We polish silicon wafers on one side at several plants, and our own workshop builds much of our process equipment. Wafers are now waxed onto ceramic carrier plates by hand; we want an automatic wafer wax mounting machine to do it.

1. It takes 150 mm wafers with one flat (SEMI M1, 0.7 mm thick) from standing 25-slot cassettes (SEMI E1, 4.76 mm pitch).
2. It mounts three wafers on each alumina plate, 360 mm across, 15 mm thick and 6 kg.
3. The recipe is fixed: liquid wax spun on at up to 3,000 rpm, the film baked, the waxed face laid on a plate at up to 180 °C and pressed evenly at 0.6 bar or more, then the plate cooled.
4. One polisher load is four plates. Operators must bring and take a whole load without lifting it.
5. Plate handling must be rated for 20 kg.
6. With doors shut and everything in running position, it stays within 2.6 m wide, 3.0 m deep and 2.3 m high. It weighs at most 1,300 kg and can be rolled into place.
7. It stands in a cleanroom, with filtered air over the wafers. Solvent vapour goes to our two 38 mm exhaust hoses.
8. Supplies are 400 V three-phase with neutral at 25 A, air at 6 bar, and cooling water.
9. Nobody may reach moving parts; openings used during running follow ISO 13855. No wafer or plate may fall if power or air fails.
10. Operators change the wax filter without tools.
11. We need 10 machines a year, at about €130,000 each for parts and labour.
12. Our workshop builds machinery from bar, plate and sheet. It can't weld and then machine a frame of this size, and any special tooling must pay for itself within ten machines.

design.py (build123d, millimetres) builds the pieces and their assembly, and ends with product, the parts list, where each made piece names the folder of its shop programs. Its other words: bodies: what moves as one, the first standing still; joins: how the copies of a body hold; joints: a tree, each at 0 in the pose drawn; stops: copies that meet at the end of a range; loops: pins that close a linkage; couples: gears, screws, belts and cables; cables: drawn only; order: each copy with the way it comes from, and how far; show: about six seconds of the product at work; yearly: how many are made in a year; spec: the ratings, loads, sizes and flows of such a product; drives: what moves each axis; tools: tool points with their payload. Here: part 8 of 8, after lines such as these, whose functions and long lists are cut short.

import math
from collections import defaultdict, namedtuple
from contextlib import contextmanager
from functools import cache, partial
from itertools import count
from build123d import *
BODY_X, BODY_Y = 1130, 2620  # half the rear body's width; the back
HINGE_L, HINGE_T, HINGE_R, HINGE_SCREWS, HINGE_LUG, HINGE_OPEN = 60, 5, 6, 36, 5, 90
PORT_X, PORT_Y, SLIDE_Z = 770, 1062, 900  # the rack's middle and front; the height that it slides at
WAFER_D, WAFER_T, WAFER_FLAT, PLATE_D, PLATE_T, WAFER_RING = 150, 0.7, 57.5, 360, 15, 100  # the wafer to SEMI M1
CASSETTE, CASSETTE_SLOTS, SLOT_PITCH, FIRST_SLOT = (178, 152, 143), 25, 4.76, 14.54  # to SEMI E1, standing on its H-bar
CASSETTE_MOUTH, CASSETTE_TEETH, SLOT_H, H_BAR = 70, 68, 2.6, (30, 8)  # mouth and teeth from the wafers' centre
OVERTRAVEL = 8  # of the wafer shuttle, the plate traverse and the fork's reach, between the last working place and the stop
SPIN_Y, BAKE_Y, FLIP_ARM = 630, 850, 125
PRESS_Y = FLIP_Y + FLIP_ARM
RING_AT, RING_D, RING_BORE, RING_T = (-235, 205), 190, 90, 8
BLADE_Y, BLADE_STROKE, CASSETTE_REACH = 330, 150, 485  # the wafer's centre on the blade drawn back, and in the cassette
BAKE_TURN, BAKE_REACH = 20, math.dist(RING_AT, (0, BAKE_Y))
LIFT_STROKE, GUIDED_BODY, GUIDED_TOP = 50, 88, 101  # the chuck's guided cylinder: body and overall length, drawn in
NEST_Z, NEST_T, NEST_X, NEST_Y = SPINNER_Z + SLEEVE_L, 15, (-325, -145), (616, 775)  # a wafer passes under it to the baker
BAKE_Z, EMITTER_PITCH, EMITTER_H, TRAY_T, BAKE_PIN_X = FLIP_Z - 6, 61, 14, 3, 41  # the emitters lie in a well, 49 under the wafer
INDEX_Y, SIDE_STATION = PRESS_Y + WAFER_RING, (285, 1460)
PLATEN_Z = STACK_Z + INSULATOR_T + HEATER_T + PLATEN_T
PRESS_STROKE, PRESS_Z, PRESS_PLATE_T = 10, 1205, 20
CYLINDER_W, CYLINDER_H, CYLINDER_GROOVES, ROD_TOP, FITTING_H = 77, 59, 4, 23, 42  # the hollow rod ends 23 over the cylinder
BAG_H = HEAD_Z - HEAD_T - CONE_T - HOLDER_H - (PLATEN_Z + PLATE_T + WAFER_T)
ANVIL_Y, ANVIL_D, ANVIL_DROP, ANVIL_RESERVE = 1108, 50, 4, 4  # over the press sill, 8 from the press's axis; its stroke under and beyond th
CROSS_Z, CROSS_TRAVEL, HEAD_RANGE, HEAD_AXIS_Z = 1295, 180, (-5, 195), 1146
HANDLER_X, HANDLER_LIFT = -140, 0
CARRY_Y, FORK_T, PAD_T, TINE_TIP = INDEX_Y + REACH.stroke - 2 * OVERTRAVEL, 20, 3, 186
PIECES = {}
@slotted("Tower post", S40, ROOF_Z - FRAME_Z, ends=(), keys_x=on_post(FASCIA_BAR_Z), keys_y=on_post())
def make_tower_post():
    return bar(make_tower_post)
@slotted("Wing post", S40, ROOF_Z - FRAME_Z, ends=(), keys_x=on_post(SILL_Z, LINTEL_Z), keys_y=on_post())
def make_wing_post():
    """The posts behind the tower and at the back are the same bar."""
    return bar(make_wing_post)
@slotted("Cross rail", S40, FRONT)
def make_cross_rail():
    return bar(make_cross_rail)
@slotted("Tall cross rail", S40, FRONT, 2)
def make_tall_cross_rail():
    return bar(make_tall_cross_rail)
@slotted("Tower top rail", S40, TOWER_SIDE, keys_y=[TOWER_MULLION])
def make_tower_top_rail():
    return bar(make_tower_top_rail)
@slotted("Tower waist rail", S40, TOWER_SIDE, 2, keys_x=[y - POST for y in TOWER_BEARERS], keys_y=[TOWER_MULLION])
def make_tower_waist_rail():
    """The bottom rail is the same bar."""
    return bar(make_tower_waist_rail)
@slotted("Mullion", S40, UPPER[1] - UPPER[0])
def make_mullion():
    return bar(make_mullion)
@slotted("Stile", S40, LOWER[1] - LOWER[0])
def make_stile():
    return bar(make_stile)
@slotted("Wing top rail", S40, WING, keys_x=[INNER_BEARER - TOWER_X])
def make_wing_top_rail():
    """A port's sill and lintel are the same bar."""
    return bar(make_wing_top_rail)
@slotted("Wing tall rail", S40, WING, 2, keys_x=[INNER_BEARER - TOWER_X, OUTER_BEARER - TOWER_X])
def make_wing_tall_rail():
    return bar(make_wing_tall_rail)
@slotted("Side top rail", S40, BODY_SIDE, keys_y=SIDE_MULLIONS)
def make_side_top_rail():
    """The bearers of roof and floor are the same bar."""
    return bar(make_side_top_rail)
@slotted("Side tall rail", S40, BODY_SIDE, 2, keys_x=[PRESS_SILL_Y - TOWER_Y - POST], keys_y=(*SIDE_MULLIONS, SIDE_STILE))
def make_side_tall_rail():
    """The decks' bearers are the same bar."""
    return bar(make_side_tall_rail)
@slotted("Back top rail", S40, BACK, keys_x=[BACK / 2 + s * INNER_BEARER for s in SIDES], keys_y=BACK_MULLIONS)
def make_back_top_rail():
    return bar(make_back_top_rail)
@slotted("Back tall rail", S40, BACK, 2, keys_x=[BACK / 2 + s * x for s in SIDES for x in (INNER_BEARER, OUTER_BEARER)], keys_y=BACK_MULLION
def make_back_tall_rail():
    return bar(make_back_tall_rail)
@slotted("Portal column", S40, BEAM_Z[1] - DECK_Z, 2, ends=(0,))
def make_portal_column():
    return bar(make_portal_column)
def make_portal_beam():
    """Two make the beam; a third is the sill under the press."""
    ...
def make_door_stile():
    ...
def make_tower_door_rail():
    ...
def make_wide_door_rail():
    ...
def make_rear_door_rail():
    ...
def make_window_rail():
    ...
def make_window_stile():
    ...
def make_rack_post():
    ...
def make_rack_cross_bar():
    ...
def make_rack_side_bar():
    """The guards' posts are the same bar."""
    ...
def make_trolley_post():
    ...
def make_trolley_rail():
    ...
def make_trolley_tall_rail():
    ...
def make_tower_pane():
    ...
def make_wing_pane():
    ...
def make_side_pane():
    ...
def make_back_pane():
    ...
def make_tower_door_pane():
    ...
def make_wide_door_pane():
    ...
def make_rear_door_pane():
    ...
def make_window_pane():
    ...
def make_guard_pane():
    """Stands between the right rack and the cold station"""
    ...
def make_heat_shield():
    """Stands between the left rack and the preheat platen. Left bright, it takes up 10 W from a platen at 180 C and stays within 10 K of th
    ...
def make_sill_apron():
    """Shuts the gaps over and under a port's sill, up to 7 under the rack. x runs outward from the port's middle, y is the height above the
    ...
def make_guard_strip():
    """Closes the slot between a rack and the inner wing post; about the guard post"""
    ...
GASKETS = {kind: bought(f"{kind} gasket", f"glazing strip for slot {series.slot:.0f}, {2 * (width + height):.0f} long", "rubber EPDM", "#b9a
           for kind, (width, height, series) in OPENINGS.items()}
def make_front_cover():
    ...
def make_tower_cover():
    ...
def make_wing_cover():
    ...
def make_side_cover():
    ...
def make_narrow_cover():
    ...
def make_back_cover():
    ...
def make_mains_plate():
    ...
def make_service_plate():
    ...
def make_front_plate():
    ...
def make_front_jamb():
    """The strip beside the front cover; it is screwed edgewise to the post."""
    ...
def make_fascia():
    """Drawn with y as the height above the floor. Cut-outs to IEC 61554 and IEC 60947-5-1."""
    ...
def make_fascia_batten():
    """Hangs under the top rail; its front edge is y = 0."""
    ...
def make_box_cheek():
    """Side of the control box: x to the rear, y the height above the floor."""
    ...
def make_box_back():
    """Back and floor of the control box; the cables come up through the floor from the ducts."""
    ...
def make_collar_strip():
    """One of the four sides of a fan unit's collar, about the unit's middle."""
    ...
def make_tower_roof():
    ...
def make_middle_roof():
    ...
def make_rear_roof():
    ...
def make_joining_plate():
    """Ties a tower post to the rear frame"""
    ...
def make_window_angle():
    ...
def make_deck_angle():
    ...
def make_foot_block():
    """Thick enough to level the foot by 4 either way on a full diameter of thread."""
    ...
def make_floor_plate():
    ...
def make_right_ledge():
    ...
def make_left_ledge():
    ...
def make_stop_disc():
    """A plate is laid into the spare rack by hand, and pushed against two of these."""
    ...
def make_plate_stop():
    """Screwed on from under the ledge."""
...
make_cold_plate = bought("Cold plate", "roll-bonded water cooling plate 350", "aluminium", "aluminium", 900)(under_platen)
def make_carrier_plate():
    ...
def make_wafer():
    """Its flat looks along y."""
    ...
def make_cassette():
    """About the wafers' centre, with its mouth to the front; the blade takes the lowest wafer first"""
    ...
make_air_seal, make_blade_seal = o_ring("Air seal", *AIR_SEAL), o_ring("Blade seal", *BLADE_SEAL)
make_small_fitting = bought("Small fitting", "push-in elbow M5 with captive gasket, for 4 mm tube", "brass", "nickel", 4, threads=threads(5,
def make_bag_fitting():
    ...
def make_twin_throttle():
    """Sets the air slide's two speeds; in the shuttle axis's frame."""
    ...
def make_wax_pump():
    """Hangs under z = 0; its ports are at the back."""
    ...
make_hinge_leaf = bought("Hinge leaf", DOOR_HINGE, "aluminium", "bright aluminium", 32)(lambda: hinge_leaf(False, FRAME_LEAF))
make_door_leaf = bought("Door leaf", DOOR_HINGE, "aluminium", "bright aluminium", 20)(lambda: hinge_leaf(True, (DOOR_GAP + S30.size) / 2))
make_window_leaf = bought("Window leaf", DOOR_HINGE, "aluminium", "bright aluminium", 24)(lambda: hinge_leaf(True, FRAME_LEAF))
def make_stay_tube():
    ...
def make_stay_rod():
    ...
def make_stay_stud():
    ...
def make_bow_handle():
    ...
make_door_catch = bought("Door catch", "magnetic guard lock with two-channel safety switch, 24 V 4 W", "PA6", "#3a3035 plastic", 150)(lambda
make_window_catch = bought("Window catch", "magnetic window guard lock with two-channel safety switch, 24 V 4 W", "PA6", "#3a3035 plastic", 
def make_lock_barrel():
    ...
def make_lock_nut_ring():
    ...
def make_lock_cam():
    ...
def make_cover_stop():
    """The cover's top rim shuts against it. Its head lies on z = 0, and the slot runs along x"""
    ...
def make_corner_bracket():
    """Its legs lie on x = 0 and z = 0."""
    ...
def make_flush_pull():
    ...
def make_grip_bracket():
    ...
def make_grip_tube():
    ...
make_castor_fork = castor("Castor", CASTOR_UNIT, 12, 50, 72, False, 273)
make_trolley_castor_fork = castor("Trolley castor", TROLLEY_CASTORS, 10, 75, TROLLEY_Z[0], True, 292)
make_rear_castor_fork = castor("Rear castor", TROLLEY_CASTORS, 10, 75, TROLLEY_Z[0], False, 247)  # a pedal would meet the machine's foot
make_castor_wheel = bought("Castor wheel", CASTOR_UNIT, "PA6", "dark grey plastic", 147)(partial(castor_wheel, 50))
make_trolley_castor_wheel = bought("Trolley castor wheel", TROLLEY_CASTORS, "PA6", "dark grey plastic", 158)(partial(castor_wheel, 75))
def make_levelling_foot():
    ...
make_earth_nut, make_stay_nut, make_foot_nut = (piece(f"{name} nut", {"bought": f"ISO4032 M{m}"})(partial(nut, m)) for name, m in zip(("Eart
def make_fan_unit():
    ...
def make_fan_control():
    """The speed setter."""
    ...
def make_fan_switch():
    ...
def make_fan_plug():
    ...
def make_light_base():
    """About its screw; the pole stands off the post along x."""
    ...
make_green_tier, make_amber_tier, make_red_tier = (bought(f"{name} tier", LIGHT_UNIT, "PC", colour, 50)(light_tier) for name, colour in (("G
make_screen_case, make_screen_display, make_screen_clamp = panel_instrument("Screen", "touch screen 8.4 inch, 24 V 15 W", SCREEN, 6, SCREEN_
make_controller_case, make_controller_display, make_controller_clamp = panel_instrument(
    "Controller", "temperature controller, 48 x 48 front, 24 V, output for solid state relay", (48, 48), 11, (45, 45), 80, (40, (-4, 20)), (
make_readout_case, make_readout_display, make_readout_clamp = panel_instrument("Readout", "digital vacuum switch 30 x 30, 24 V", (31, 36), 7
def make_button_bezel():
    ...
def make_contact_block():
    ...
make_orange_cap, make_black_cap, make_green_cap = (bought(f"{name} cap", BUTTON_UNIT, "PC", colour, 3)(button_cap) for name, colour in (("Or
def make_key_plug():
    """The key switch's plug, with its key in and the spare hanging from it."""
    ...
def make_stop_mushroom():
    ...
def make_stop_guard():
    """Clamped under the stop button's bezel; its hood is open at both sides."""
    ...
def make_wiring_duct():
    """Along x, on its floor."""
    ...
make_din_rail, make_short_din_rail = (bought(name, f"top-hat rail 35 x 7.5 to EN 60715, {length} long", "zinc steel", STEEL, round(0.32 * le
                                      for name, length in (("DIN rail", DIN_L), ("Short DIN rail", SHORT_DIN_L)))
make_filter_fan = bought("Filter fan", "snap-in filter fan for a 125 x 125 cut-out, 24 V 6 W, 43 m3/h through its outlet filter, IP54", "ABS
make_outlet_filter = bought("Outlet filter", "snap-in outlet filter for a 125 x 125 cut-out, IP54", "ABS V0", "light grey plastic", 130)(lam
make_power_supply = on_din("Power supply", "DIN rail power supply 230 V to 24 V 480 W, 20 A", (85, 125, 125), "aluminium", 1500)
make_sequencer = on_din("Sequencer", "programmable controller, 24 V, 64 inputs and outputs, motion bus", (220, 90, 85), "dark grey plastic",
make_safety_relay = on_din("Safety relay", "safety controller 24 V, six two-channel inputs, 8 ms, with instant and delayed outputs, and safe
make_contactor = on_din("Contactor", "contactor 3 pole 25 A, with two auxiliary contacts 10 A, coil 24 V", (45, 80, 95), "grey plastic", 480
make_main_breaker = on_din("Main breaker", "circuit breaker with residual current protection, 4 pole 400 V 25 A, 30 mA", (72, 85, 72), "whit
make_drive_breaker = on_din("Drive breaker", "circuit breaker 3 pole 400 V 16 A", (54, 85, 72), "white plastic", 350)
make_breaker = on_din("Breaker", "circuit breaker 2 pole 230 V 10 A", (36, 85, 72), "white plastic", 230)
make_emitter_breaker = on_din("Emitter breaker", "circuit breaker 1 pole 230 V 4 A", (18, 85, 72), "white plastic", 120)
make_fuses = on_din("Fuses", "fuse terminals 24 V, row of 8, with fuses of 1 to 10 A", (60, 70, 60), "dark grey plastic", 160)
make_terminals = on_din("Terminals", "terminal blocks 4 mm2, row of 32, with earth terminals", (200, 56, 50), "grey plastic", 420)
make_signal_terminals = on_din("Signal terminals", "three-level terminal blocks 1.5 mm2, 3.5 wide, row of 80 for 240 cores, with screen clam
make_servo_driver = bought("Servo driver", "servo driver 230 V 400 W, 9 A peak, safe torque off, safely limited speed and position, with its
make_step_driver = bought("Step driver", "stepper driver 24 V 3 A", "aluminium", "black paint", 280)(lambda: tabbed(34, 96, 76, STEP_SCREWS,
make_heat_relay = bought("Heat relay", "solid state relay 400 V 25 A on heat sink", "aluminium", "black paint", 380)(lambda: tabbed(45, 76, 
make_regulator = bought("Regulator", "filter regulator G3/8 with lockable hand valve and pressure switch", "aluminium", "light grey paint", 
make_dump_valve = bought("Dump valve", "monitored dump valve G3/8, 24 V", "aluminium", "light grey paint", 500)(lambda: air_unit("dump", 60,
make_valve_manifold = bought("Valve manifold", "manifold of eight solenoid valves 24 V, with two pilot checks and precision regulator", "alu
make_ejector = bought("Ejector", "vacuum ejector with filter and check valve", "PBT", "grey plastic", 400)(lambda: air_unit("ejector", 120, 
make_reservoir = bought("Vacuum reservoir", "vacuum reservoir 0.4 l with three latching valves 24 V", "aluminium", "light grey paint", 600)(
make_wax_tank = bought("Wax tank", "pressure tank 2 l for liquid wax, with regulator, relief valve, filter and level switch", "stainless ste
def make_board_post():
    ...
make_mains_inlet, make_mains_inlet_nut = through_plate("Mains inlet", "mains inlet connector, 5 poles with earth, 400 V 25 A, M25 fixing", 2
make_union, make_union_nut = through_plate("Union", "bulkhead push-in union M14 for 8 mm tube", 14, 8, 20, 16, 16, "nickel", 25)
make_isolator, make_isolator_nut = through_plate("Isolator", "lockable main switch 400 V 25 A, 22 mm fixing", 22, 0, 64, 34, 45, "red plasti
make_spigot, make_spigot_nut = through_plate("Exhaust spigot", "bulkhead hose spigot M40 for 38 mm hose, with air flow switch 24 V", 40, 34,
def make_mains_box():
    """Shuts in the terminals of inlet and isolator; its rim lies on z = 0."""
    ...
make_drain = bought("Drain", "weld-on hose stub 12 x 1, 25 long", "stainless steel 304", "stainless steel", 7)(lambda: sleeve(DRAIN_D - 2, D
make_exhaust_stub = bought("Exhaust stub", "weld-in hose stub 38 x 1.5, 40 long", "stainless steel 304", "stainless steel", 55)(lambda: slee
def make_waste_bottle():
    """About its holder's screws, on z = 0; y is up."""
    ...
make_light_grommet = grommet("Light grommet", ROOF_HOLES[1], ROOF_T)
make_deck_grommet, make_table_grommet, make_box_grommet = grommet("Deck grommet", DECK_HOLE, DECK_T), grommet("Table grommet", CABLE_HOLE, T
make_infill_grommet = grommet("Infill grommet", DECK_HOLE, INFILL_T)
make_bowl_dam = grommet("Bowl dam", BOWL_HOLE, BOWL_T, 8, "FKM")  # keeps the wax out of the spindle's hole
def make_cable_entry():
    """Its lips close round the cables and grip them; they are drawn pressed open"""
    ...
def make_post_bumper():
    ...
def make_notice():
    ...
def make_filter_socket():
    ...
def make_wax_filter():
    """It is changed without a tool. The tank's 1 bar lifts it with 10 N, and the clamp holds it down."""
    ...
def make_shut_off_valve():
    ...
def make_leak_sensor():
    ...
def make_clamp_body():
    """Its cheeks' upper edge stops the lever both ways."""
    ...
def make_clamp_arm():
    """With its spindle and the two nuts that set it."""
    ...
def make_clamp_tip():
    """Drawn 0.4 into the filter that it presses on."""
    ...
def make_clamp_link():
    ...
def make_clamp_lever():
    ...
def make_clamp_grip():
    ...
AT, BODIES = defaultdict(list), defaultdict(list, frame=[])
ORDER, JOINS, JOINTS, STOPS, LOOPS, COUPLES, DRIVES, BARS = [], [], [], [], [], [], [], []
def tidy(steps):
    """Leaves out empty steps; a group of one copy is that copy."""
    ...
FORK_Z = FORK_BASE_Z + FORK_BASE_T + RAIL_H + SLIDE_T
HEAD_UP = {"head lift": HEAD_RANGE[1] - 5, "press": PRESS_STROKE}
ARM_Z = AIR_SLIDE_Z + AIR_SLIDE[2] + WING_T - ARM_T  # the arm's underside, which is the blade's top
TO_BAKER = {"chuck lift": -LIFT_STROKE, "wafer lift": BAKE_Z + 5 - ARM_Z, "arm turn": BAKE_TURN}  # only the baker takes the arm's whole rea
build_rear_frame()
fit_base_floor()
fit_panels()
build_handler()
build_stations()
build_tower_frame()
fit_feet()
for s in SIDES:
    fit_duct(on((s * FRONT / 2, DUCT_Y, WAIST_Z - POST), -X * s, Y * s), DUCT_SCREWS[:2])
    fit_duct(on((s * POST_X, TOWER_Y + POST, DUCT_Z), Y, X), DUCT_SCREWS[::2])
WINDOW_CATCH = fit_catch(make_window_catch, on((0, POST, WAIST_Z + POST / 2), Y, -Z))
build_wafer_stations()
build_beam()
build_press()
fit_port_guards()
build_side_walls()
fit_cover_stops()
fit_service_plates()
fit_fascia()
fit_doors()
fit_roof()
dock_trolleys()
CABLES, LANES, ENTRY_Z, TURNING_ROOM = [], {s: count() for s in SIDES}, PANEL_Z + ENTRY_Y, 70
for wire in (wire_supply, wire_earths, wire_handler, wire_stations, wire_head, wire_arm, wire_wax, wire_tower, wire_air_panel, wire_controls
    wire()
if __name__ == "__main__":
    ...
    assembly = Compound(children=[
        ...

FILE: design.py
        *[place * make_portal_beam() for place in AT["Portal beam"]],  # Portal beam
        *[place * make_door_stile() for place in AT["Door stile"]],  # Door stile
        *[place * make_tower_door_rail() for place in AT["Tower door rail"]],  # Tower door rail
        *[place * make_wide_door_rail() for place in AT["Wide door rail"]],  # Wide door rail
        *[place * make_rear_door_rail() for place in AT["Rear door rail"]],  # Rear door rail
        *[place * make_window_rail() for place in AT["Window rail"]],  # Window rail
        *[place * make_window_stile() for place in AT["Window stile"]],  # Window stile
        *[place * make_rack_post() for place in AT["Rack post"]],  # Rack post
        *[place * make_rack_cross_bar() for place in AT["Rack cross bar"]],  # Rack cross bar
        *[place * make_rack_side_bar() for place in AT["Rack side bar"]],  # Rack side bar
        *[place * make_trolley_post() for place in AT["Trolley post"]],  # Trolley post
        *[place * make_trolley_rail() for place in AT["Trolley rail"]],  # Trolley rail
        *[place * make_trolley_tall_rail() for place in AT["Trolley tall rail"]],  # Trolley tall rail
        *[place * make_tower_pane() for place in AT["Tower pane"]],  # Tower pane
        *[place * make_wing_pane() for place in AT["Wing pane"]],  # Wing pane
        *[place * make_side_pane() for place in AT["Side pane"]],  # Side pane
        *[place * make_back_pane() for place in AT["Back pane"]],  # Back pane
        *[place * make_tower_door_pane() for place in AT["Tower door pane"]],  # Tower door pane
        *[place * make_wide_door_pane() for place in AT["Wide door pane"]],  # Wide door pane
        *[place * make_rear_door_pane() for place in AT["Rear door pane"]],  # Rear door pane
        *[place * make_window_pane() for place in AT["Window pane"]],  # Window pane
        *[place * make_guard_pane() for place in AT["Guard pane"]],  # Guard pane
        *[place * make_heat_shield() for place in AT["Heat shield"]],  # Heat shield
        *[place * make_sill_apron() for place in AT["Sill apron"]],  # Sill apron
        *[place * make_guard_strip() for place in AT["Guard strip"]],  # Guard strip
        *[place * GASKETS["Tower"]() for place in AT["Tower gasket"]],  # Tower gasket
        *[place * GASKETS["Wing"]() for place in AT["Wing gasket"]],  # Wing gasket
        *[place * GASKETS["Side"]() for place in AT["Side gasket"]],  # Side gasket
        *[place * GASKETS["Back"]() for place in AT["Back gasket"]],  # Back gasket
        *[place * GASKETS["Tower door"]() for place in AT["Tower door gasket"]],  # Tower door gasket
        *[place * GASKETS["Wide door"]() for place in AT["Wide door gasket"]],  # Wide door gasket
        *[place * GASKETS["Rear door"]() for place in AT["Rear door gasket"]],  # Rear door gasket
        *[place * GASKETS["Window"]() for place in AT["Window gasket"]],  # Window gasket
        *[place * make_front_cover() for place in AT["Front cover"]],  # Front cover
        *[place * make_tower_cover() for place in AT["Tower cover"]],  # Tower cover
        *[place * make_wing_cover() for place in AT["Wing cover"]],  # Wing cover
        *[place * make_side_cover() for place in AT["Side cover"]],  # Side cover
        *[place * make_narrow_cover() for place in AT["Narrow cover"]],  # Narrow cover
        *[place * make_back_cover() for place in AT["Back cover"]],  # Back cover
        *[place * make_mains_plate() for place in AT["Mains plate"]],  # Mains plate
        *[place * make_service_plate() for place in AT["Service plate"]],  # Service plate
        *[place * make_front_plate() for place in AT["Front plate"]],  # Front plate
        *[place * make_front_jamb() for place in AT["Front jamb"]],  # Front jamb
        *[place * make_fascia() for place in AT["Fascia"]],  # Fascia
        *[place * make_fascia_batten() for place in AT["Fascia batten"]],  # Fascia batten
        *[place * make_box_cheek() for place in AT["Box cheek"]],  # Box cheek
        *[place * make_box_back() for place in AT["Box back"]],  # Box back
        *[place * make_collar_strip() for place in AT["Collar strip"]],  # Collar strip
        *[place * make_tower_roof() for place in AT["Tower roof"]],  # Tower roof
        *[place * make_middle_roof() for place in AT["Middle roof"]],  # Middle roof
        *[place * make_rear_roof() for place in AT["Rear roof"]],  # Rear roof
        *[place * make_joining_plate() for place in AT["Joining plate"]],  # Joining plate
        *[place * make_window_angle() for place in AT["Window angle"]],  # Window angle
        *[place * make_deck_angle() for place in AT["Deck angle"]],  # Deck angle
        *[place * make_foot_block() for place in AT["Foot block"]],  # Foot block
        *[place * make_floor_plate() for place in AT["Floor plate"]],  # Floor plate
        *[place * make_right_ledge() for place in AT["Right ledge"]],  # Right ledge
        *[place * make_left_ledge() for place in AT["Left ledge"]],  # Left ledge
        *[place * make_stop_disc() for place in AT["Stop disc"]],  # Stop disc
        *[place * make_plate_stop() for place in AT["Plate stop"]],  # Plate stop
        *[place * make_rack_skid() for place in AT["Rack skid"]],  # Rack skid
        *[place * make_trolley_runner() for place in AT["Trolley runner"]],  # Trolley runner
        *[place * make_right_trolley_guide() for place in AT["Right trolley guide"]],  # Right trolley guide
        *[place * make_left_trolley_guide() for place in AT["Left trolley guide"]],  # Left trolley guide
        *[place * make_right_port_guide() for place in AT["Right port guide"]],  # Right port guide
        *[place * make_left_port_guide() for place in AT["Left port guide"]],  # Left port guide
        *[place * make_guide_stop() for place in AT["Guide stop"]],  # Guide stop
        *[place * make_docking_block() for place in AT["Docking block"]],  # Docking block
        *[place * make_dock_tongue() for place in AT["Dock tongue"]],  # Dock tongue
        *[place * make_tower_deck() for place in AT["Tower deck"]],  # Tower deck
        *[place * make_deck_ring() for place in AT["Deck ring"]],  # Deck ring
        *[place * make_station_deck() for place in AT["Station deck"]],  # Station deck
        *[place * make_handler_deck() for place in AT["Handler deck"]],  # Handler deck
        *[place * make_deck_infill() for place in AT["Deck infill"]],  # Deck infill
        *[place * make_base_floor() for place in AT["Base floor"]],  # Base floor
        *[place * make_tower_floor() for place in AT["Tower floor"]],  # Tower floor
        *[place * make_base_tray() for place in AT["Base tray"]],  # Base tray
        *[place * make_tower_tray() for place in AT["Tower tray"]],  # Tower tray
        *[place * make_spinner_leg() for place in AT["Spinner leg"]],  # Spinner leg
        *[place * make_long_leg() for place in AT["Long leg"]],  # Long leg
        *[place * make_stage_leg() for place in AT["Stage leg"]],  # Stage leg
        *[place * make_port_leg() for place in AT["Port leg"]],  # Port leg
        *[place * make_motor_bracket() for place in AT["Motor bracket"]],  # Motor bracket
        *[place * make_fixed_block() for place in AT["Fixed block"]],  # Fixed block
        *[place * make_bearing_cap() for place in AT["Bearing cap"]],  # Bearing cap
        *[place * make_floating_block() for place in AT["Floating block"]],  # Floating block
        *[place * make_nut_block() for place in AT["Nut block"]],  # Nut block
        *[place * make_reach_nut_block() for place in AT["Reach nut block"]],  # Reach nut block
        *[place * make_saddle() for place in AT["Saddle"]],  # Saddle
        *[place * make_column() for place in AT["Column"]],  # Column
        *[place * make_gusset() for place in AT["Gusset"]],  # Gusset
        *[place * make_lift_slide() for place in AT["Lift slide"]],  # Lift slide
        *[place * make_fork_bracket() for place in AT["Fork bracket"]],  # Fork bracket
        *[place * make_fork_base() for place in AT["Fork base"]],  # Fork base
        *[place * make_fork_slide() for place in AT["Fork slide"]],  # Fork slide
        *[place * make_fork() for place in AT["Fork"]],  # Fork
        *[place * make_platen() for place in AT["Platen"]],  # Platen
        *[place * make_insulator() for place in AT["Insulator"]],  # Insulator
        *[place * make_press_plate() for place in AT["Press plate"]],  # Press plate
        *[place * make_ram_block() for place in AT["Ram block"]],  # Ram block
        *[place * make_head_carriage() for place in AT["Head carriage"]],  # Head carriage
        *[place * make_tow_arm() for place in AT["Tow arm"]],  # Tow arm
        *[place * make_chain_shelf() for place in AT["Chain shelf"]],  # Chain shelf
        *[place * make_portal_cheek() for place in AT["Portal cheek"]],  # Portal cheek
        *[place * make_portal_web() for place in AT["Portal web"]],  # Portal web
        *[place * make_head_disc() for place in AT["Head disc"]],  # Head disc
        *[place * make_conical_head() for place in AT["Conical head"]],  # Conical head
        *[place * make_bag_holder() for place in AT["Bag holder"]],  # Bag holder
        *[place * make_air_bag() for place in AT["Air bag"]],  # Air bag
        *[place * make_clamp_ring() for place in AT["Clamp ring"]],  # Clamp ring
        *[place * make_table() for place in AT["Table"]],  # Table
        *[place * make_spinner_table() for place in AT["Spinner table"]],  # Spinner table
        *[place * make_lift_hanger() for place in AT["Lift hanger"]],  # Lift hanger
        *[place * make_lift_plate() for place in AT["Lift plate"]],  # Lift plate
        *[place * make_lift_shelf() for place in AT["Lift shelf"]],  # Lift shelf
        *[place * make_post_flange() for place in AT["Post flange"]],  # Post flange
        *[place * make_arm_post() for place in AT["Arm post"]],  # Arm post
        *[place * make_post_head() for place in AT["Post head"]],  # Post head
        *[place * make_motor_plate() for place in AT["Motor plate"]],  # Motor plate
        *[place * make_belt_guard() for place in AT["Belt guard"]],  # Belt guard
        *[place * make_arm_riser() for place in AT["Arm riser"]],  # Arm riser
        *[place * make_slide_seat() for place in AT["Slide seat"]],  # Slide seat
        *[place * make_shuttle_arm() for place in AT["Shuttle arm"]],  # Shuttle arm
        *[place * make_wafer_blade() for place in AT["Wafer blade"]],  # Wafer blade
        *[place * make_blade_face() for place in AT["Blade face"]],  # Blade face
        *[place * make_blade_back() for place in AT["Blade back"]],  # Blade back
        *[place * make_nest_plate() for place in AT["Nest plate"]],  # Nest plate
        *[place * make_aligner_stand() for place in AT["Aligner stand"]],  # Aligner stand
        *[place * make_drip_shelf() for place in AT["Drip shelf"]],  # Drip shelf
        *[place * make_bridge_base() for place in AT["Bridge base"]],  # Bridge base
        *[place * make_bridge_post() for place in AT["Bridge post"]],  # Bridge post
        *[place * make_bridge_top() for place in AT["Bridge top"]],  # Bridge top
        *[place * make_nozzle_shaft() for place in AT["Nozzle shaft"]],  # Nozzle shaft
        *[place * make_nozzle_arm() for place in AT["Nozzle arm"]],  # Nozzle arm
        *[place * make_spindle_carrier() for place in AT["Spindle carrier"]],  # Spindle carrier
        *[place * make_spindle_housing() for place in AT["Spindle housing"]],  # Spindle housing
        *[place * make_spindle_cap() for place in AT["Spindle cap"]],  # Spindle cap
        *[place * make_spindle() for place in AT["Spindle"]],  # Spindle
        *[place * make_spin_chuck() for place in AT["Spin chuck"]],  # Spin chuck
        *[place * make_spin_bowl() for place in AT["Spin bowl"]],  # Spin bowl
        *[place * make_splash_ring() for place in AT["Splash ring"]],  # Splash ring
        *[place * make_bowl_ring() for place in AT["Bowl ring"]],  # Bowl ring
        *[place * make_clamp_block() for place in AT["Clamp block"]],  # Clamp block
        *[place * make_baker_tray() for place in AT["Baker tray"]],  # Baker tray
        *[place * make_bake_pin() for place in AT["Bake pin"]],  # Bake pin
        *[place * make_flip_shaft() for place in AT["Flip shaft"]],  # Flip shaft
        *[place * make_flip_arm() for place in AT["Flip arm"]],  # Flip arm
        *[place * make_flip_block() for place in AT["Flip block"]],  # Flip block
        *[place * make_backplate() for place in AT["Backplate"]],  # Backplate
        *[place * make_cabinet_wall() for place in AT["Cabinet wall"]],  # Cabinet wall
        *[place * make_cabinet_end() for place in AT["Cabinet end"]],  # Cabinet end
        *[place * make_cabinet_lid() for place in AT["Cabinet lid"]],  # Cabinet lid
        *[place * make_air_panel() for place in AT["Air panel"]],  # Air panel
        *[place * make_brake_board() for place in AT["Brake board"]],  # Brake board
        *[place * make_small_washer() for place in AT["Washer M6"]],  # Washer M6
        *[place * make_large_washer() for place in AT["Washer M8"]],  # Washer M8

        *[place * make_thrust_inner() for place in AT["Thrust bearing inner ring"]],  # Thrust bearing inner ring
        *[place * make_thrust_outer() for place in AT["Thrust bearing outer ring"]],  # Thrust bearing outer ring
        *[place * make_floating_inner() for place in AT["Floating bearing inner ring"]],  # Floating bearing inner ring
        *[place * make_floating_outer() for place in AT["Floating bearing outer ring"]],  # Floating bearing outer ring
        *[place * make_lip_seal() for place in AT["Lip seal"]],  # Lip seal
        *[place * make_preload_spring() for place in AT["Preload spring"]],  # Preload spring
        *[place * make_lock_nut() for place in AT["Lock nut"]],  # Lock nut
        *[place * make_circlip() for place in AT["Circlip"]],  # Circlip
        *[place * make_coupling() for place in AT["Coupling"]],  # Coupling
        *[place * make_fork_pad() for place in AT["Fork pad"]],  # Fork pad
        *[place * make_platen_pin() for place in AT["Platen pin"]],  # Platen pin
        *[place * make_fork_pin() for place in AT["Fork pin"]],  # Fork pin
        *[place * make_chain_bracket() for place in AT["Chain bracket"]],  # Chain bracket
        *[place * make_fixed_chain() for place in AT["Fixed chain"]],  # Fixed chain
        *[place * make_towed_chain() for place in AT["Towed chain"]],  # Towed chain
        *[place * make_stop_pin() for place in AT["Stop pin"]],  # Stop pin
        *[place * make_home_switch() for place in AT["Home switch"]],  # Home switch
        *[place * make_plate_sensor() for place in AT["Plate sensor"]],  # Plate sensor
        *[place * make_rack_switch() for place in AT["Rack switch"]],  # Rack switch
        *[place * make_spacer_sleeve() for place in AT["Spacer sleeve"]],  # Spacer sleeve
        *[place * make_light_curtain() for place in AT["Light curtain"]],  # Light curtain
        *[place * make_hammer_nut() for place in AT["Hammer nut"]],  # Hammer nut
        *[place * make_rack_armature() for place in AT["Rack armature"]],  # Rack armature
        *[place * make_shoulder_screw() for place in AT["Shoulder screw"]],  # Shoulder screw
        *[place * make_small_servo_case() for place in AT["Small servo case"]],  # Small servo case
        *[place * make_small_servo_rotor() for place in AT["Small servo rotor"]],  # Small servo rotor
        *[place * make_large_servo_case() for place in AT["Large servo case"]],  # Large servo case
        *[place * make_large_servo_rotor() for place in AT["Large servo rotor"]],  # Large servo rotor
        *[place * make_brake_servo_case() for place in AT["Brake servo case"]],  # Brake servo case
        *[place * make_brake_servo_rotor() for place in AT["Brake servo rotor"]],  # Brake servo rotor
        *[place * make_traverse_rail() for place in AT["Traverse rail"]],  # Traverse rail
        *[place * make_traverse_screw() for place in AT["Traverse screw"]],  # Traverse screw
        *[place * make_lift_rail() for place in AT["Lift rail"]],  # Lift rail
        *[place * make_lift_screw() for place in AT["Lift screw"]],  # Lift screw
        *[place * make_reach_rail() for place in AT["Reach rail"]],  # Reach rail
        *[place * make_reach_screw() for place in AT["Reach screw"]],  # Reach screw
        *[place * make_traverse_nut() for place in AT["Traverse nut"]],  # Traverse nut
        *[place * make_lift_nut() for place in AT["Lift nut"]],  # Lift nut
        *[place * make_rail_carriage() for place in AT["Rail carriage"]],  # Rail carriage
        *[place * make_shuttle_guide() for place in AT["Shuttle guide"]],  # Shuttle guide
        *[place * make_shuttle_screw() for place in AT["Shuttle screw"]],  # Shuttle screw
        *[place * make_cross_guide() for place in AT["Cross guide"]],  # Cross guide
        *[place * make_cross_screw() for place in AT["Cross screw"]],  # Cross screw
        *[place * make_head_lift_guide() for place in AT["Head lift guide"]],  # Head lift guide
        *[place * make_head_lift_screw() for place in AT["Head lift screw"]],  # Head lift screw
        *[place * make_shuttle_slider() for place in AT["Shuttle slider"]],  # Shuttle slider
        *[place * make_cross_slider() for place in AT["Cross slider"]],  # Cross slider
        *[place * make_motor_pulley() for place in AT["Motor pulley"]],  # Motor pulley
        *[place * make_axis_belt() for place in AT["Axis belt"]],  # Axis belt
        *[place * make_chuck_lift_body() for place in AT["Chuck lift body"]],  # Chuck lift body
        *[place * make_chuck_lift_rod() for place in AT["Chuck lift rod"]],  # Chuck lift rod
        *[place * make_air_slide_body() for place in AT["Air slide body"]],  # Air slide body
        *[place * make_air_slide_table() for place in AT["Air slide table"]],  # Air slide table
        *[place * make_aligner() for place in AT["Aligner"]],  # Aligner
        *[place * make_cup_holder() for place in AT["Cup holder"]],  # Cup holder
        *[place * make_suction_cup() for place in AT["Suction cup"]],  # Suction cup
        *[place * make_press_cylinder() for place in AT["Press cylinder"]],  # Press cylinder
        *[place * make_press_rod() for place in AT["Press rod"]],  # Press rod
        *[place * make_chuck_guide() for place in AT["Chuck guide"]],  # Chuck guide
        *[place * make_ball_bush() for place in AT["Ball bush"]],  # Ball bush
        *[place * make_index_gearbox() for place in AT["Index gearbox"]],  # Index gearbox
        *[place * make_index_output() for place in AT["Index output"]],  # Index output
        *[place * make_anvil_body() for place in AT["Anvil body"]],  # Anvil body
        *[place * make_anvil_plunger() for place in AT["Anvil plunger"]],  # Anvil plunger
        *[place * make_flip_gearbox() for place in AT["Flip gearbox"]],  # Flip gearbox
        *[place * make_flip_output() for place in AT["Flip output"]],  # Flip output
        *[place * make_swing_actuator() for place in AT["Swing actuator"]],  # Swing actuator
        *[place * make_swing_vane() for place in AT["Swing vane"]],  # Swing vane
        *[place * make_ear_pin() for place in AT["Ear pin"]],  # Ear pin
        *[place * make_spring_pin() for place in AT["Spring pin"]],  # Spring pin
        *[place * make_wax_valve() for place in AT["Wax valve"]],  # Wax valve
        *[place * make_emitter() for place in AT["Emitter"]],  # Emitter
        *[place * make_heater() for place in AT["Heater"]],  # Heater
        *[place * make_cold_plate() for place in AT["Cold plate"]],  # Cold plate
        *[place * make_carrier_plate() for place in AT["Carrier plate"]],  # Carrier plate
        *[place * make_wafer() for place in AT["Wafer"]],  # Wafer
        *[place * make_cassette() for place in AT["Cassette"]],  # Cassette
        *[place * make_air_seal() for place in AT["Air seal"]],  # Air seal
        *[place * make_blade_seal() for place in AT["Blade seal"]],  # Blade seal
        *[place * make_small_fitting() for place in AT["Small fitting"]],  # Small fitting
        *[place * make_bag_fitting() for place in AT["Bag fitting"]],  # Bag fitting
        *[place * make_twin_throttle() for place in AT["Twin throttle"]],  # Twin throttle
        *[place * make_wax_pump() for place in AT["Wax pump"]],  # Wax pump
        *[place * make_hinge_leaf() for place in AT["Hinge leaf"]],  # Hinge leaf
        *[place * make_door_leaf() for place in AT["Door leaf"]],  # Door leaf
        *[place * make_window_leaf() for place in AT["Window leaf"]],  # Window leaf
        *[place * make_stay_tube() for place in AT["Gas spring tube"]],  # Gas spring tube
        *[place * make_stay_rod() for place in AT["Gas spring rod"]],  # Gas spring rod
        *[place * make_stay_stud() for place in AT["Gas spring stud"]],  # Gas spring stud
        *[place * make_bow_handle() for place in AT["Bow handle"]],  # Bow handle
        *[place * make_door_catch() for place in AT["Door catch"]],  # Door catch
        *[place * make_window_catch() for place in AT["Window catch"]],  # Window catch
        *[place * make_lock_barrel() for place in AT["Lock barrel"]],  # Lock barrel
        *[place * make_lock_nut_ring() for place in AT["Lock nut ring"]],  # Lock nut ring
        *[place * make_lock_cam() for place in AT["Lock cam"]],  # Lock cam
        *[place * make_cover_stop() for place in AT["Cover stop"]],  # Cover stop
        *[place * make_corner_bracket() for place in AT["Corner bracket"]],  # Corner bracket
        *[place * make_flush_pull() for place in AT["Flush pull"]],  # Flush pull
        *[place * make_grip_bracket() for place in AT["Grip bracket"]],  # Grip bracket
        *[place * make_grip_tube() for place in AT["Grip tube"]],  # Grip tube
        *[place * make_castor_fork() for place in AT["Castor fork"]],  # Castor fork
        *[place * make_trolley_castor_fork() for place in AT["Trolley castor fork"]],  # Trolley castor fork
        *[place * make_rear_castor_fork() for place in AT["Rear castor fork"]],  # Rear castor fork
        *[place * make_castor_wheel() for place in AT["Castor wheel"]],  # Castor wheel
        *[place * make_trolley_castor_wheel() for place in AT["Trolley castor wheel"]],  # Trolley castor wheel
        *[place * make_levelling_foot() for place in AT["Levelling foot"]],  # Levelling foot
        *[place * make_earth_nut() for place in AT["Earth nut"]],  # Earth nut
        *[place * make_stay_nut() for place in AT["Stay nut"]],  # Stay nut
        *[place * make_foot_nut() for place in AT["Foot nut"]],  # Foot nut
        *[place * make_fan_unit() for place in AT["Fan unit"]],  # Fan unit
        *[place * make_fan_control() for place in AT["Fan control"]],  # Fan control
        *[place * make_fan_switch() for place in AT["Fan switch"]],  # Fan switch
        *[place * make_fan_plug() for place in AT["Fan plug"]],  # Fan plug
        *[place * make_light_base() for place in AT["Light base"]],  # Light base
        *[place * make_green_tier() for place in AT["Green tier"]],  # Green tier
        *[place * make_amber_tier() for place in AT["Amber tier"]],  # Amber tier
        *[place * make_red_tier() for place in AT["Red tier"]],  # Red tier
        *[place * make_screen_case() for place in AT["Screen case"]],  # Screen case
        *[place * make_screen_display() for place in AT["Screen display"]],  # Screen display
        *[place * make_screen_clamp() for place in AT["Screen clamp"]],  # Screen clamp
        *[place * make_controller_case() for place in AT["Controller case"]],  # Controller case
        *[place * make_controller_display() for place in AT["Controller display"]],  # Controller display
        *[place * make_controller_clamp() for place in AT["Controller clamp"]],  # Controller clamp
        *[place * make_readout_case() for place in AT["Readout case"]],  # Readout case
        *[place * make_readout_display() for place in AT["Readout display"]],  # Readout display
        *[place * make_readout_clamp() for place in AT["Readout clamp"]],  # Readout clamp
        *[place * make_button_bezel() for place in AT["Button bezel"]],  # Button bezel
        *[place * make_contact_block() for place in AT["Contact block"]],  # Contact block
        *[place * make_orange_cap() for place in AT["Orange cap"]],  # Orange cap
        *[place * make_black_cap() for place in AT["Black cap"]],  # Black cap
        *[place * make_green_cap() for place in AT["Green cap"]],  # Green cap
        *[place * make_key_plug() for place in AT["Key plug"]],  # Key plug
        *[place * make_stop_mushroom() for place in AT["Stop mushroom"]],  # Stop mushroom
        *[place * make_stop_guard() for place in AT["Stop guard"]],  # Stop guard
        *[place * make_wiring_duct() for place in AT["Wiring duct"]],  # Wiring duct
        *[place * make_din_rail() for place in AT["DIN rail"]],  # DIN rail
        *[place * make_short_din_rail() for place in AT["Short DIN rail"]],  # Short DIN rail
        *[place * make_filter_fan() for place in AT["Filter fan"]],  # Filter fan
        *[place * make_outlet_filter() for place in AT["Outlet filter"]],  # Outlet filter
        *[place * make_power_supply() for place in AT["Power supply"]],  # Power supply
        *[place * make_sequencer() for place in AT["Sequencer"]],  # Sequencer
        *[place * make_safety_relay() for place in AT["Safety relay"]],  # Safety relay
        *[place * make_contactor() for place in AT["Contactor"]],  # Contactor
        *[place * make_main_breaker() for place in AT["Main breaker"]],  # Main breaker
        *[place * make_drive_breaker() for place in AT["Drive breaker"]],  # Drive breaker
        *[place * make_breaker() for place in AT["Breaker"]],  # Breaker
        *[place * make_emitter_breaker() for place in AT["Emitter breaker"]],  # Emitter breaker
        *[place * make_fuses() for place in AT["Fuses"]],  # Fuses
        *[place * make_terminals() for place in AT["Terminals"]],  # Terminals
        *[place * make_signal_terminals() for place in AT["Signal terminals"]],  # Signal terminals
        *[place * make_servo_driver() for place in AT["Servo driver"]],  # Servo driver
        *[place * make_step_driver() for place in AT["Step driver"]],  # Step driver
        *[place * make_heat_relay() for place in AT["Heat relay"]],  # Heat relay
        *[place * make_regulator() for place in AT["Regulator"]],  # Regulator
        *[place * make_dump_valve() for place in AT["Dump valve"]],  # Dump valve
        *[place * make_valve_manifold() for place in AT["Valve manifold"]],  # Valve manifold
        *[place * make_ejector() for place in AT["Ejector"]],  # Ejector
        *[place * make_reservoir() for place in AT["Vacuum reservoir"]],  # Vacuum reservoir
        *[place * make_wax_tank() for place in AT["Wax tank"]],  # Wax tank
        *[place * make_board_post() for place in AT["Board post"]],  # Board post
        *[place * make_mains_inlet() for place in AT["Mains inlet"]],  # Mains inlet
        *[place * make_mains_inlet_nut() for place in AT["Mains inlet nut"]],  # Mains inlet nut
        *[place * make_union() for place in AT["Union"]],  # Union
        *[place * make_union_nut() for place in AT["Union nut"]],  # Union nut
        *[place * make_isolator() for place in AT["Isolator"]],  # Isolator
        *[place * make_isolator_nut() for place in AT["Isolator nut"]],  # Isolator nut
        *[place * make_spigot() for place in AT["Exhaust spigot"]],  # Exhaust spigot
        *[place * make_spigot_nut() for place in AT["Exhaust spigot nut"]],  # Exhaust spigot nut
        *[place * make_mains_box() for place in AT["Mains box"]],  # Mains box
        *[place * make_drain() for place in AT["Drain"]],  # Drain
        *[place * make_exhaust_stub() for place in AT["Exhaust stub"]],  # Exhaust stub
        *[place * make_waste_bottle() for place in AT["Waste bottle"]],  # Waste bottle
        *[place * make_light_grommet() for place in AT["Light grommet"]],  # Light grommet
        *[place * make_deck_grommet() for place in AT["Deck grommet"]],  # Deck grommet
        *[place * make_table_grommet() for place in AT["Table grommet"]],  # Table grommet
        *[place * make_box_grommet() for place in AT["Box grommet"]],  # Box grommet
        *[place * make_infill_grommet() for place in AT["Infill grommet"]],  # Infill grommet
        *[place * make_bowl_dam() for place in AT["Bowl dam"]],  # Bowl dam
        *[place * make_cable_entry() for place in AT["Cable entry"]],  # Cable entry
        *[place * make_post_bumper() for place in AT["Post bumper"]],  # Post bumper
        *[place * make_notice() for place in AT["Notice"]],  # Notice
        *[place * make_filter_socket() for place in AT["Filter socket"]],  # Filter socket
        *[place * make_wax_filter() for place in AT["Wax filter"]],  # Wax filter
        *[place * make_shut_off_valve() for place in AT["Shut-off valve"]],  # Shut-off valve
        *[place * make_leak_sensor() for place in AT["Leak sensor"]],  # Leak sensor
        *[place * make_clamp_body() for place in AT["Clamp body"]],  # Clamp body
        *[place * make_clamp_arm() for place in AT["Clamp arm"]],  # Clamp arm
        *[place * make_clamp_tip() for place in AT["Clamp tip"]],  # Clamp tip
        *[place * make_clamp_link() for place in AT["Clamp link"]],  # Clamp link
        *[place * make_clamp_lever() for place in AT["Clamp lever"]],  # Clamp lever
        *[place * make_clamp_grip() for place in AT["Clamp grip"]],  # Clamp grip
        *[place * make_screw(BUTTON, 3, 5) for place in AT["Button screw M3x5"]],  # Button screw M3x5
        *[place * make_screw(BUTTON, 3, 10) for place in AT["Button screw M3x10"]],  # Button screw M3x10
        *[place * make_screw(BUTTON, 4, 5) for place in AT["Button screw M4x5"]],  # Button screw M4x5
        *[place * make_screw(BUTTON, 4, 10) for place in AT["Button screw M4x10"]],  # Button screw M4x10
        *[place * make_screw(BUTTON, 4, 20) for place in AT["Button screw M4x20"]],  # Button screw M4x20
        *[place * make_screw(BUTTON, 4, 30) for place in AT["Button screw M4x30"]],  # Button screw M4x30
        *[place * make_screw(BUTTON, 5, 10) for place in AT["Button screw M5x10"]],  # Button screw M5x10
        *[place * make_screw(BUTTON, 5, 16) for place in AT["Button screw M5x16"]],  # Button screw M5x16
        *[place * make_screw(BUTTON, 5, 25) for place in AT["Button screw M5x25"]],  # Button screw M5x25
        *[place * make_screw(BUTTON, 6, 12) for place in AT["Button screw M6x12"]],  # Button screw M6x12
        *[place * make_screw(BUTTON, 6, 20) for place in AT["Button screw M6x20"]],  # Button screw M6x20
        *[place * make_screw(BUTTON, 6, 35) for place in AT["Button screw M6x35"]],  # Button screw M6x35
        *[place * make_screw(BUTTON, 8, 16) for place in AT["Button screw M8x16"]],  # Button screw M8x16
        *[place * make_screw(BUTTON, 8, 25) for place in AT["Button screw M8x25"]],  # Button screw M8x25
        *[place * make_screw(CAP, 4, 16) for place in AT["Cap screw M4x16"]],  # Cap screw M4x16
        *[place * make_screw(CAP, 5, 16) for place in AT["Cap screw M5x16"]],  # Cap screw M5x16
        *[place * make_screw(CAP, 5, 20) for place in AT["Cap screw M5x20"]],  # Cap screw M5x20
        *[place * make_screw(CAP, 5, 55) for place in AT["Cap screw M5x55"]],  # Cap screw M5x55
        *[place * make_screw(CAP, 6, 25) for place in AT["Cap screw M6x25"]],  # Cap screw M6x25
        *[place * make_screw(CAP, 6, 30) for place in AT["Cap screw M6x30"]],  # Cap screw M6x30
        *[place * make_screw(CAP, 6, 40) for place in AT["Cap screw M6x40"]],  # Cap screw M6x40
        *[place * make_screw(CAP, 6, 70) for place in AT["Cap screw M6x70"]],  # Cap screw M6x70
        *[place * make_screw(CAP, 8, 35) for place in AT["Cap screw M8x35"]],  # Cap screw M8x35
        *[place * make_screw(CAP, 8, 40) for place in AT["Cap screw M8x40"]],  # Cap screw M8x40
        *[place * make_screw(CAP, 8, 50) for place in AT["Cap screw M8x50"]],  # Cap screw M8x50
        *[place * make_screw(CAP, 8, 60) for place in AT["Cap screw M8x60"]],  # Cap screw M8x60
        *[place * make_screw(SET, 5, 10) for place in AT["Set screw M5x10"]],  # Set screw M5x10
        *[place * make_screw(SET, 8, 25) for place in AT["Set screw M8x25"]],  # Set screw M8x25
        *[place * make_screw(SUNK, 5, 12) for place in AT["Sunk screw M5x12"]],  # Sunk screw M5x12
        *[place * make_screw(SUNK, 5, 16) for place in AT["Sunk screw M5x16"]],  # Sunk screw M5x16
        *[place * make_slot_nut(20, 4) for place in AT["Slot nut 20 M4"]],  # Slot nut 20 M4
        *[place * make_slot_nut(20, 5) for place in AT["Slot nut 20 M5"]],  # Slot nut 20 M5
        *[place * make_slot_nut(30, 4) for place in AT["Slot nut 30 M4"]],  # Slot nut 30 M4
        *[place * make_slot_nut(40, 5) for place in AT["Slot nut 40 M5"]],  # Slot nut 40 M5
        *[place * make_slot_nut(40, 6) for place in AT["Slot nut 40 M6"]],  # Slot nut 40 M6
        *[place * make_slot_nut(40, 8) for place in AT["Slot nut 40 M8"]],  # Slot nut 40 M8
        *[place * make_slot_nut(30, 5, HINGE_SCREWS) for place in AT["Twin nut 30 M5"]],  # Twin nut 30 M5
        *[place * make_slot_nut(40, 5, HINGE_SCREWS) for place in AT["Twin nut 40 M5"]],  # Twin nut 40 M5
    ])

product = {
    "name": "Automatic wafer wax mounting machine",
    "yearly": 10,

    "pieces": PIECES,
    "bodies": BODIES,
    "joins": JOINS,
    "joints": JOINTS,
    "stops": STOPS,
    "loops": LOOPS,
    "couples": COUPLES,
    "drives": DRIVES,
    "tools": [{"on": "Fork-1", "at": [HANDLER_X, CARRY_Y, FORK_Z + FORK_T + PAD_T], "payload_kg": 20},
              {"on": "Blade face-1", "at": [RING_AT[0], RING_AT[1] + BLADE_Y, ARM_Z], "payload_kg": 0.1},
              {"on": "Suction cup-1", "at": [0, BAKE_Y, BAKE_Z], "payload_kg": 0.1}],
    # Supply: 400 V three-phase with neutral and earth, 25 A, through the mains inlet and the lockable isolator, both in the mains box, to the main breaker with its 30 mA trip.
    # All mains gear lies in the closed steel cabinet, under the shut decks; its lid and the mains plate come off only with a tool.
    # Earth: the terminals' earth rail, to a stud each on the backplate, cabinet lid, frame, three decks, table, baker tray, two roofs and mains plate, and in every motor, heater and fan cable.
    # 230 V 10 A, fan breaker: three fan units, 90 W each, by the black cords through the right rear duct and the roof.
    # 230 V 10 A, supply breaker: power supply, 24 V 20 A, to the fuses: sequencer 2 A, screen and controllers 2 A, sensors and aligner 1 A, safety controller and light curtains 2 A, locks 4 A, valves 2 A, stack light and filter fan 1 A,
    # and 10 A, through an auxiliary contact of each contactor, for the three step drivers (2.8 A each) and the three brake boards, each with its own 1 A fuse.
    # 400 V 16 A, drive breaker, then two contactors in series: two platen heaters between phases (7.5 A each, 13 A on the shared one); on the other two
    # phases and neutral, the three emitters (3.3 A, behind the 4 A emitter breaker) and eight servo drivers (10.5 A together; 9 A peak each, and the motors take 4.5 and 8.4 A).
    # Servo drivers 1 to 8: shuttle, spin, traverse, reach, cross, lift, wafer lift, head lift; one cable each carries power and encoder. The brakes of the last three, 24 V 0.3 A, hang on brake boards 1 to 3.
    # The head lift's cables run in the beam's energy chain with the head's three hoses; the shuttle's cable rises in the arm's post. In the base all leads lie in the trays.
    # Step drivers 1 to 3: index, flip and arm turn, with their sensors in the same cable. Heat relays 1 to 3: hot platen, index platen, the emitters; thermocouples go to the three controllers.
    # Field wiring: the seven earths and three fan cords end on the row of 32 terminals, the 190 cores of the other cables on the 240 signal terminals; motors and heaters go straight to their drivers and relays.
    # Sequencer inputs, by the signal terminals: three home switches, plate sensor, aligner, three cylinders' reed switches, two dock locks' switches, pressure, vacuum, wax and waste level, leak sensor, buttons and key.
    # Outputs: valves, wax shut-off valve, locks, stack light. A rack is unlocked only while its trolley is docked and locked, and a door only at standstill.
    # The stop button, eleven door locks and two rack switches lie in series on the safety controller. It has the drives braked at once, and 0.5 s later drops both contactors,
    # and with them every motor, heater and the brakes' supply, and the air dump valve. Without flow at both exhaust spigots there is no wax and no bake.
    # Each port's light curtain has a two-channel input of its own, with the same effect. Only the beams that the rack's handles and their cross bar fill are blanked. The handler stands 46 ms after
    # a beam is broken (curtain 8, controller 8, drives 30), for which ISO 13855 asks 100 mm; fork and plate stay 110 behind the beams. After a rack change the machine is reset at the fascia.
    # The reach's driver stops it 2 past the ports' working place, or above 200 mm/s; the safety controller lifts that limit only while the traverse's driver reports the index station.
    # Air, 6 bar: regulator, then the dump valve to the manifold (press, air bag, anvil, chuck lift, air slide, nozzle, wax pump, wax valve) and the wax tank. Pilot checks hold the press and the chuck lift up.
    # Vacuum: the ejector, ahead of the dump valve, and the reservoir, whose latching valves keep the wafer on the blade, the chuck or the flip arm's cup without air or power.
    # The arm draws a wafer out of the cassette, turns 29 degrees and lays it on the chuck. The aligner reads its edge, the chuck turns its offset along the arm, the blade takes that out,
    # and after the spin the chuck stops with the flat ahead. Shuttle and air slide together reach the baker. The head stands aside while the flip arm lays the wafer down, and runs to a door to be wiped.
    # The bag works at 0.7 bar, 1220 N on a wafer and 1370 N on the head; above 0.89 bar the press cylinder gives way. The bowl drains into the waste bottle; bowl and baker have 45 m3/h of the plant's solvent exhaust each.
    "cables": CABLES,
    "order": tidy(ORDER),
    "show": [
        {"move": {**HEAD_UP, "anvil": -ANVIL_DROP, "wafer lift": round(NEST_Z + NEST_T + FIRST_SLOT + 12 * SLOT_PITCH - SLOT_H - ARM_Z, 1), "chuck lift": -LIFT_STROKE, "nozzle": 90,
                  "lift": 150, "traverse": -SIDE_STATION[0] - HANDLER_X}, "seconds": 1},
        {"move": {"spin": 1440, "flip": 180, "cross": OVERTRAVEL - CROSS_TRAVEL, "shuttle": CASSETTE_REACH - BLADE_Y, "reach": CARRY_Y - SIDE_STATION[1]}, "seconds": 1.2},
        {"move": {"nozzle": 0, "flip": 0, "shuttle": 0, "reach": 0}, "seconds": 1},
        {"move": {"wafer lift": TO_BAKER["wafer lift"], "cross": 0}, "seconds": 0.8},
        {"move": {**TO_BAKER, "index": 120, "traverse": PORT_X - HANDLER_X, "lift": 300}, "seconds": 1},
        {"move": {"shuttle": round(BAKE_REACH - BLADE_Y - BLADE_STROKE, 1), "blade": BLADE_STROKE, "anvil": 0}, "seconds": 1},
        {"move": {"shuttle": 0, "blade": 0, "head lift": 0}, "seconds": 1},
        {"move": {"chuck lift": 0, "press": 0}, "seconds": 0.4},
    ],
    "spec": {"size": [2 * BODY_X, BODY_Y, None], "grams": 1_000_000,
             "volts": 400, "watts": 9750, "hot": {"Heater-1": 130, "Heater-2": 130, "Emitter-1": 300, "Emitter-2": 300, "Emitter-3": 300},
             "loads": [{"on": "Platen-3", "newtons": 1870, "way": [0, 0, -1], "at": [0, PRESS_Y, PLATEN_Z]}],
             "flows": [{"of": "air", "bar": 0.7, "in": [0, PRESS_Y, PRESS_Z + ROD_TOP + FITTING_H - 6], "out": [0, PRESS_Y, PLATEN_Z + PLATE_T + WAFER_T + BAG_H / 2], "bore": 4}]},
}
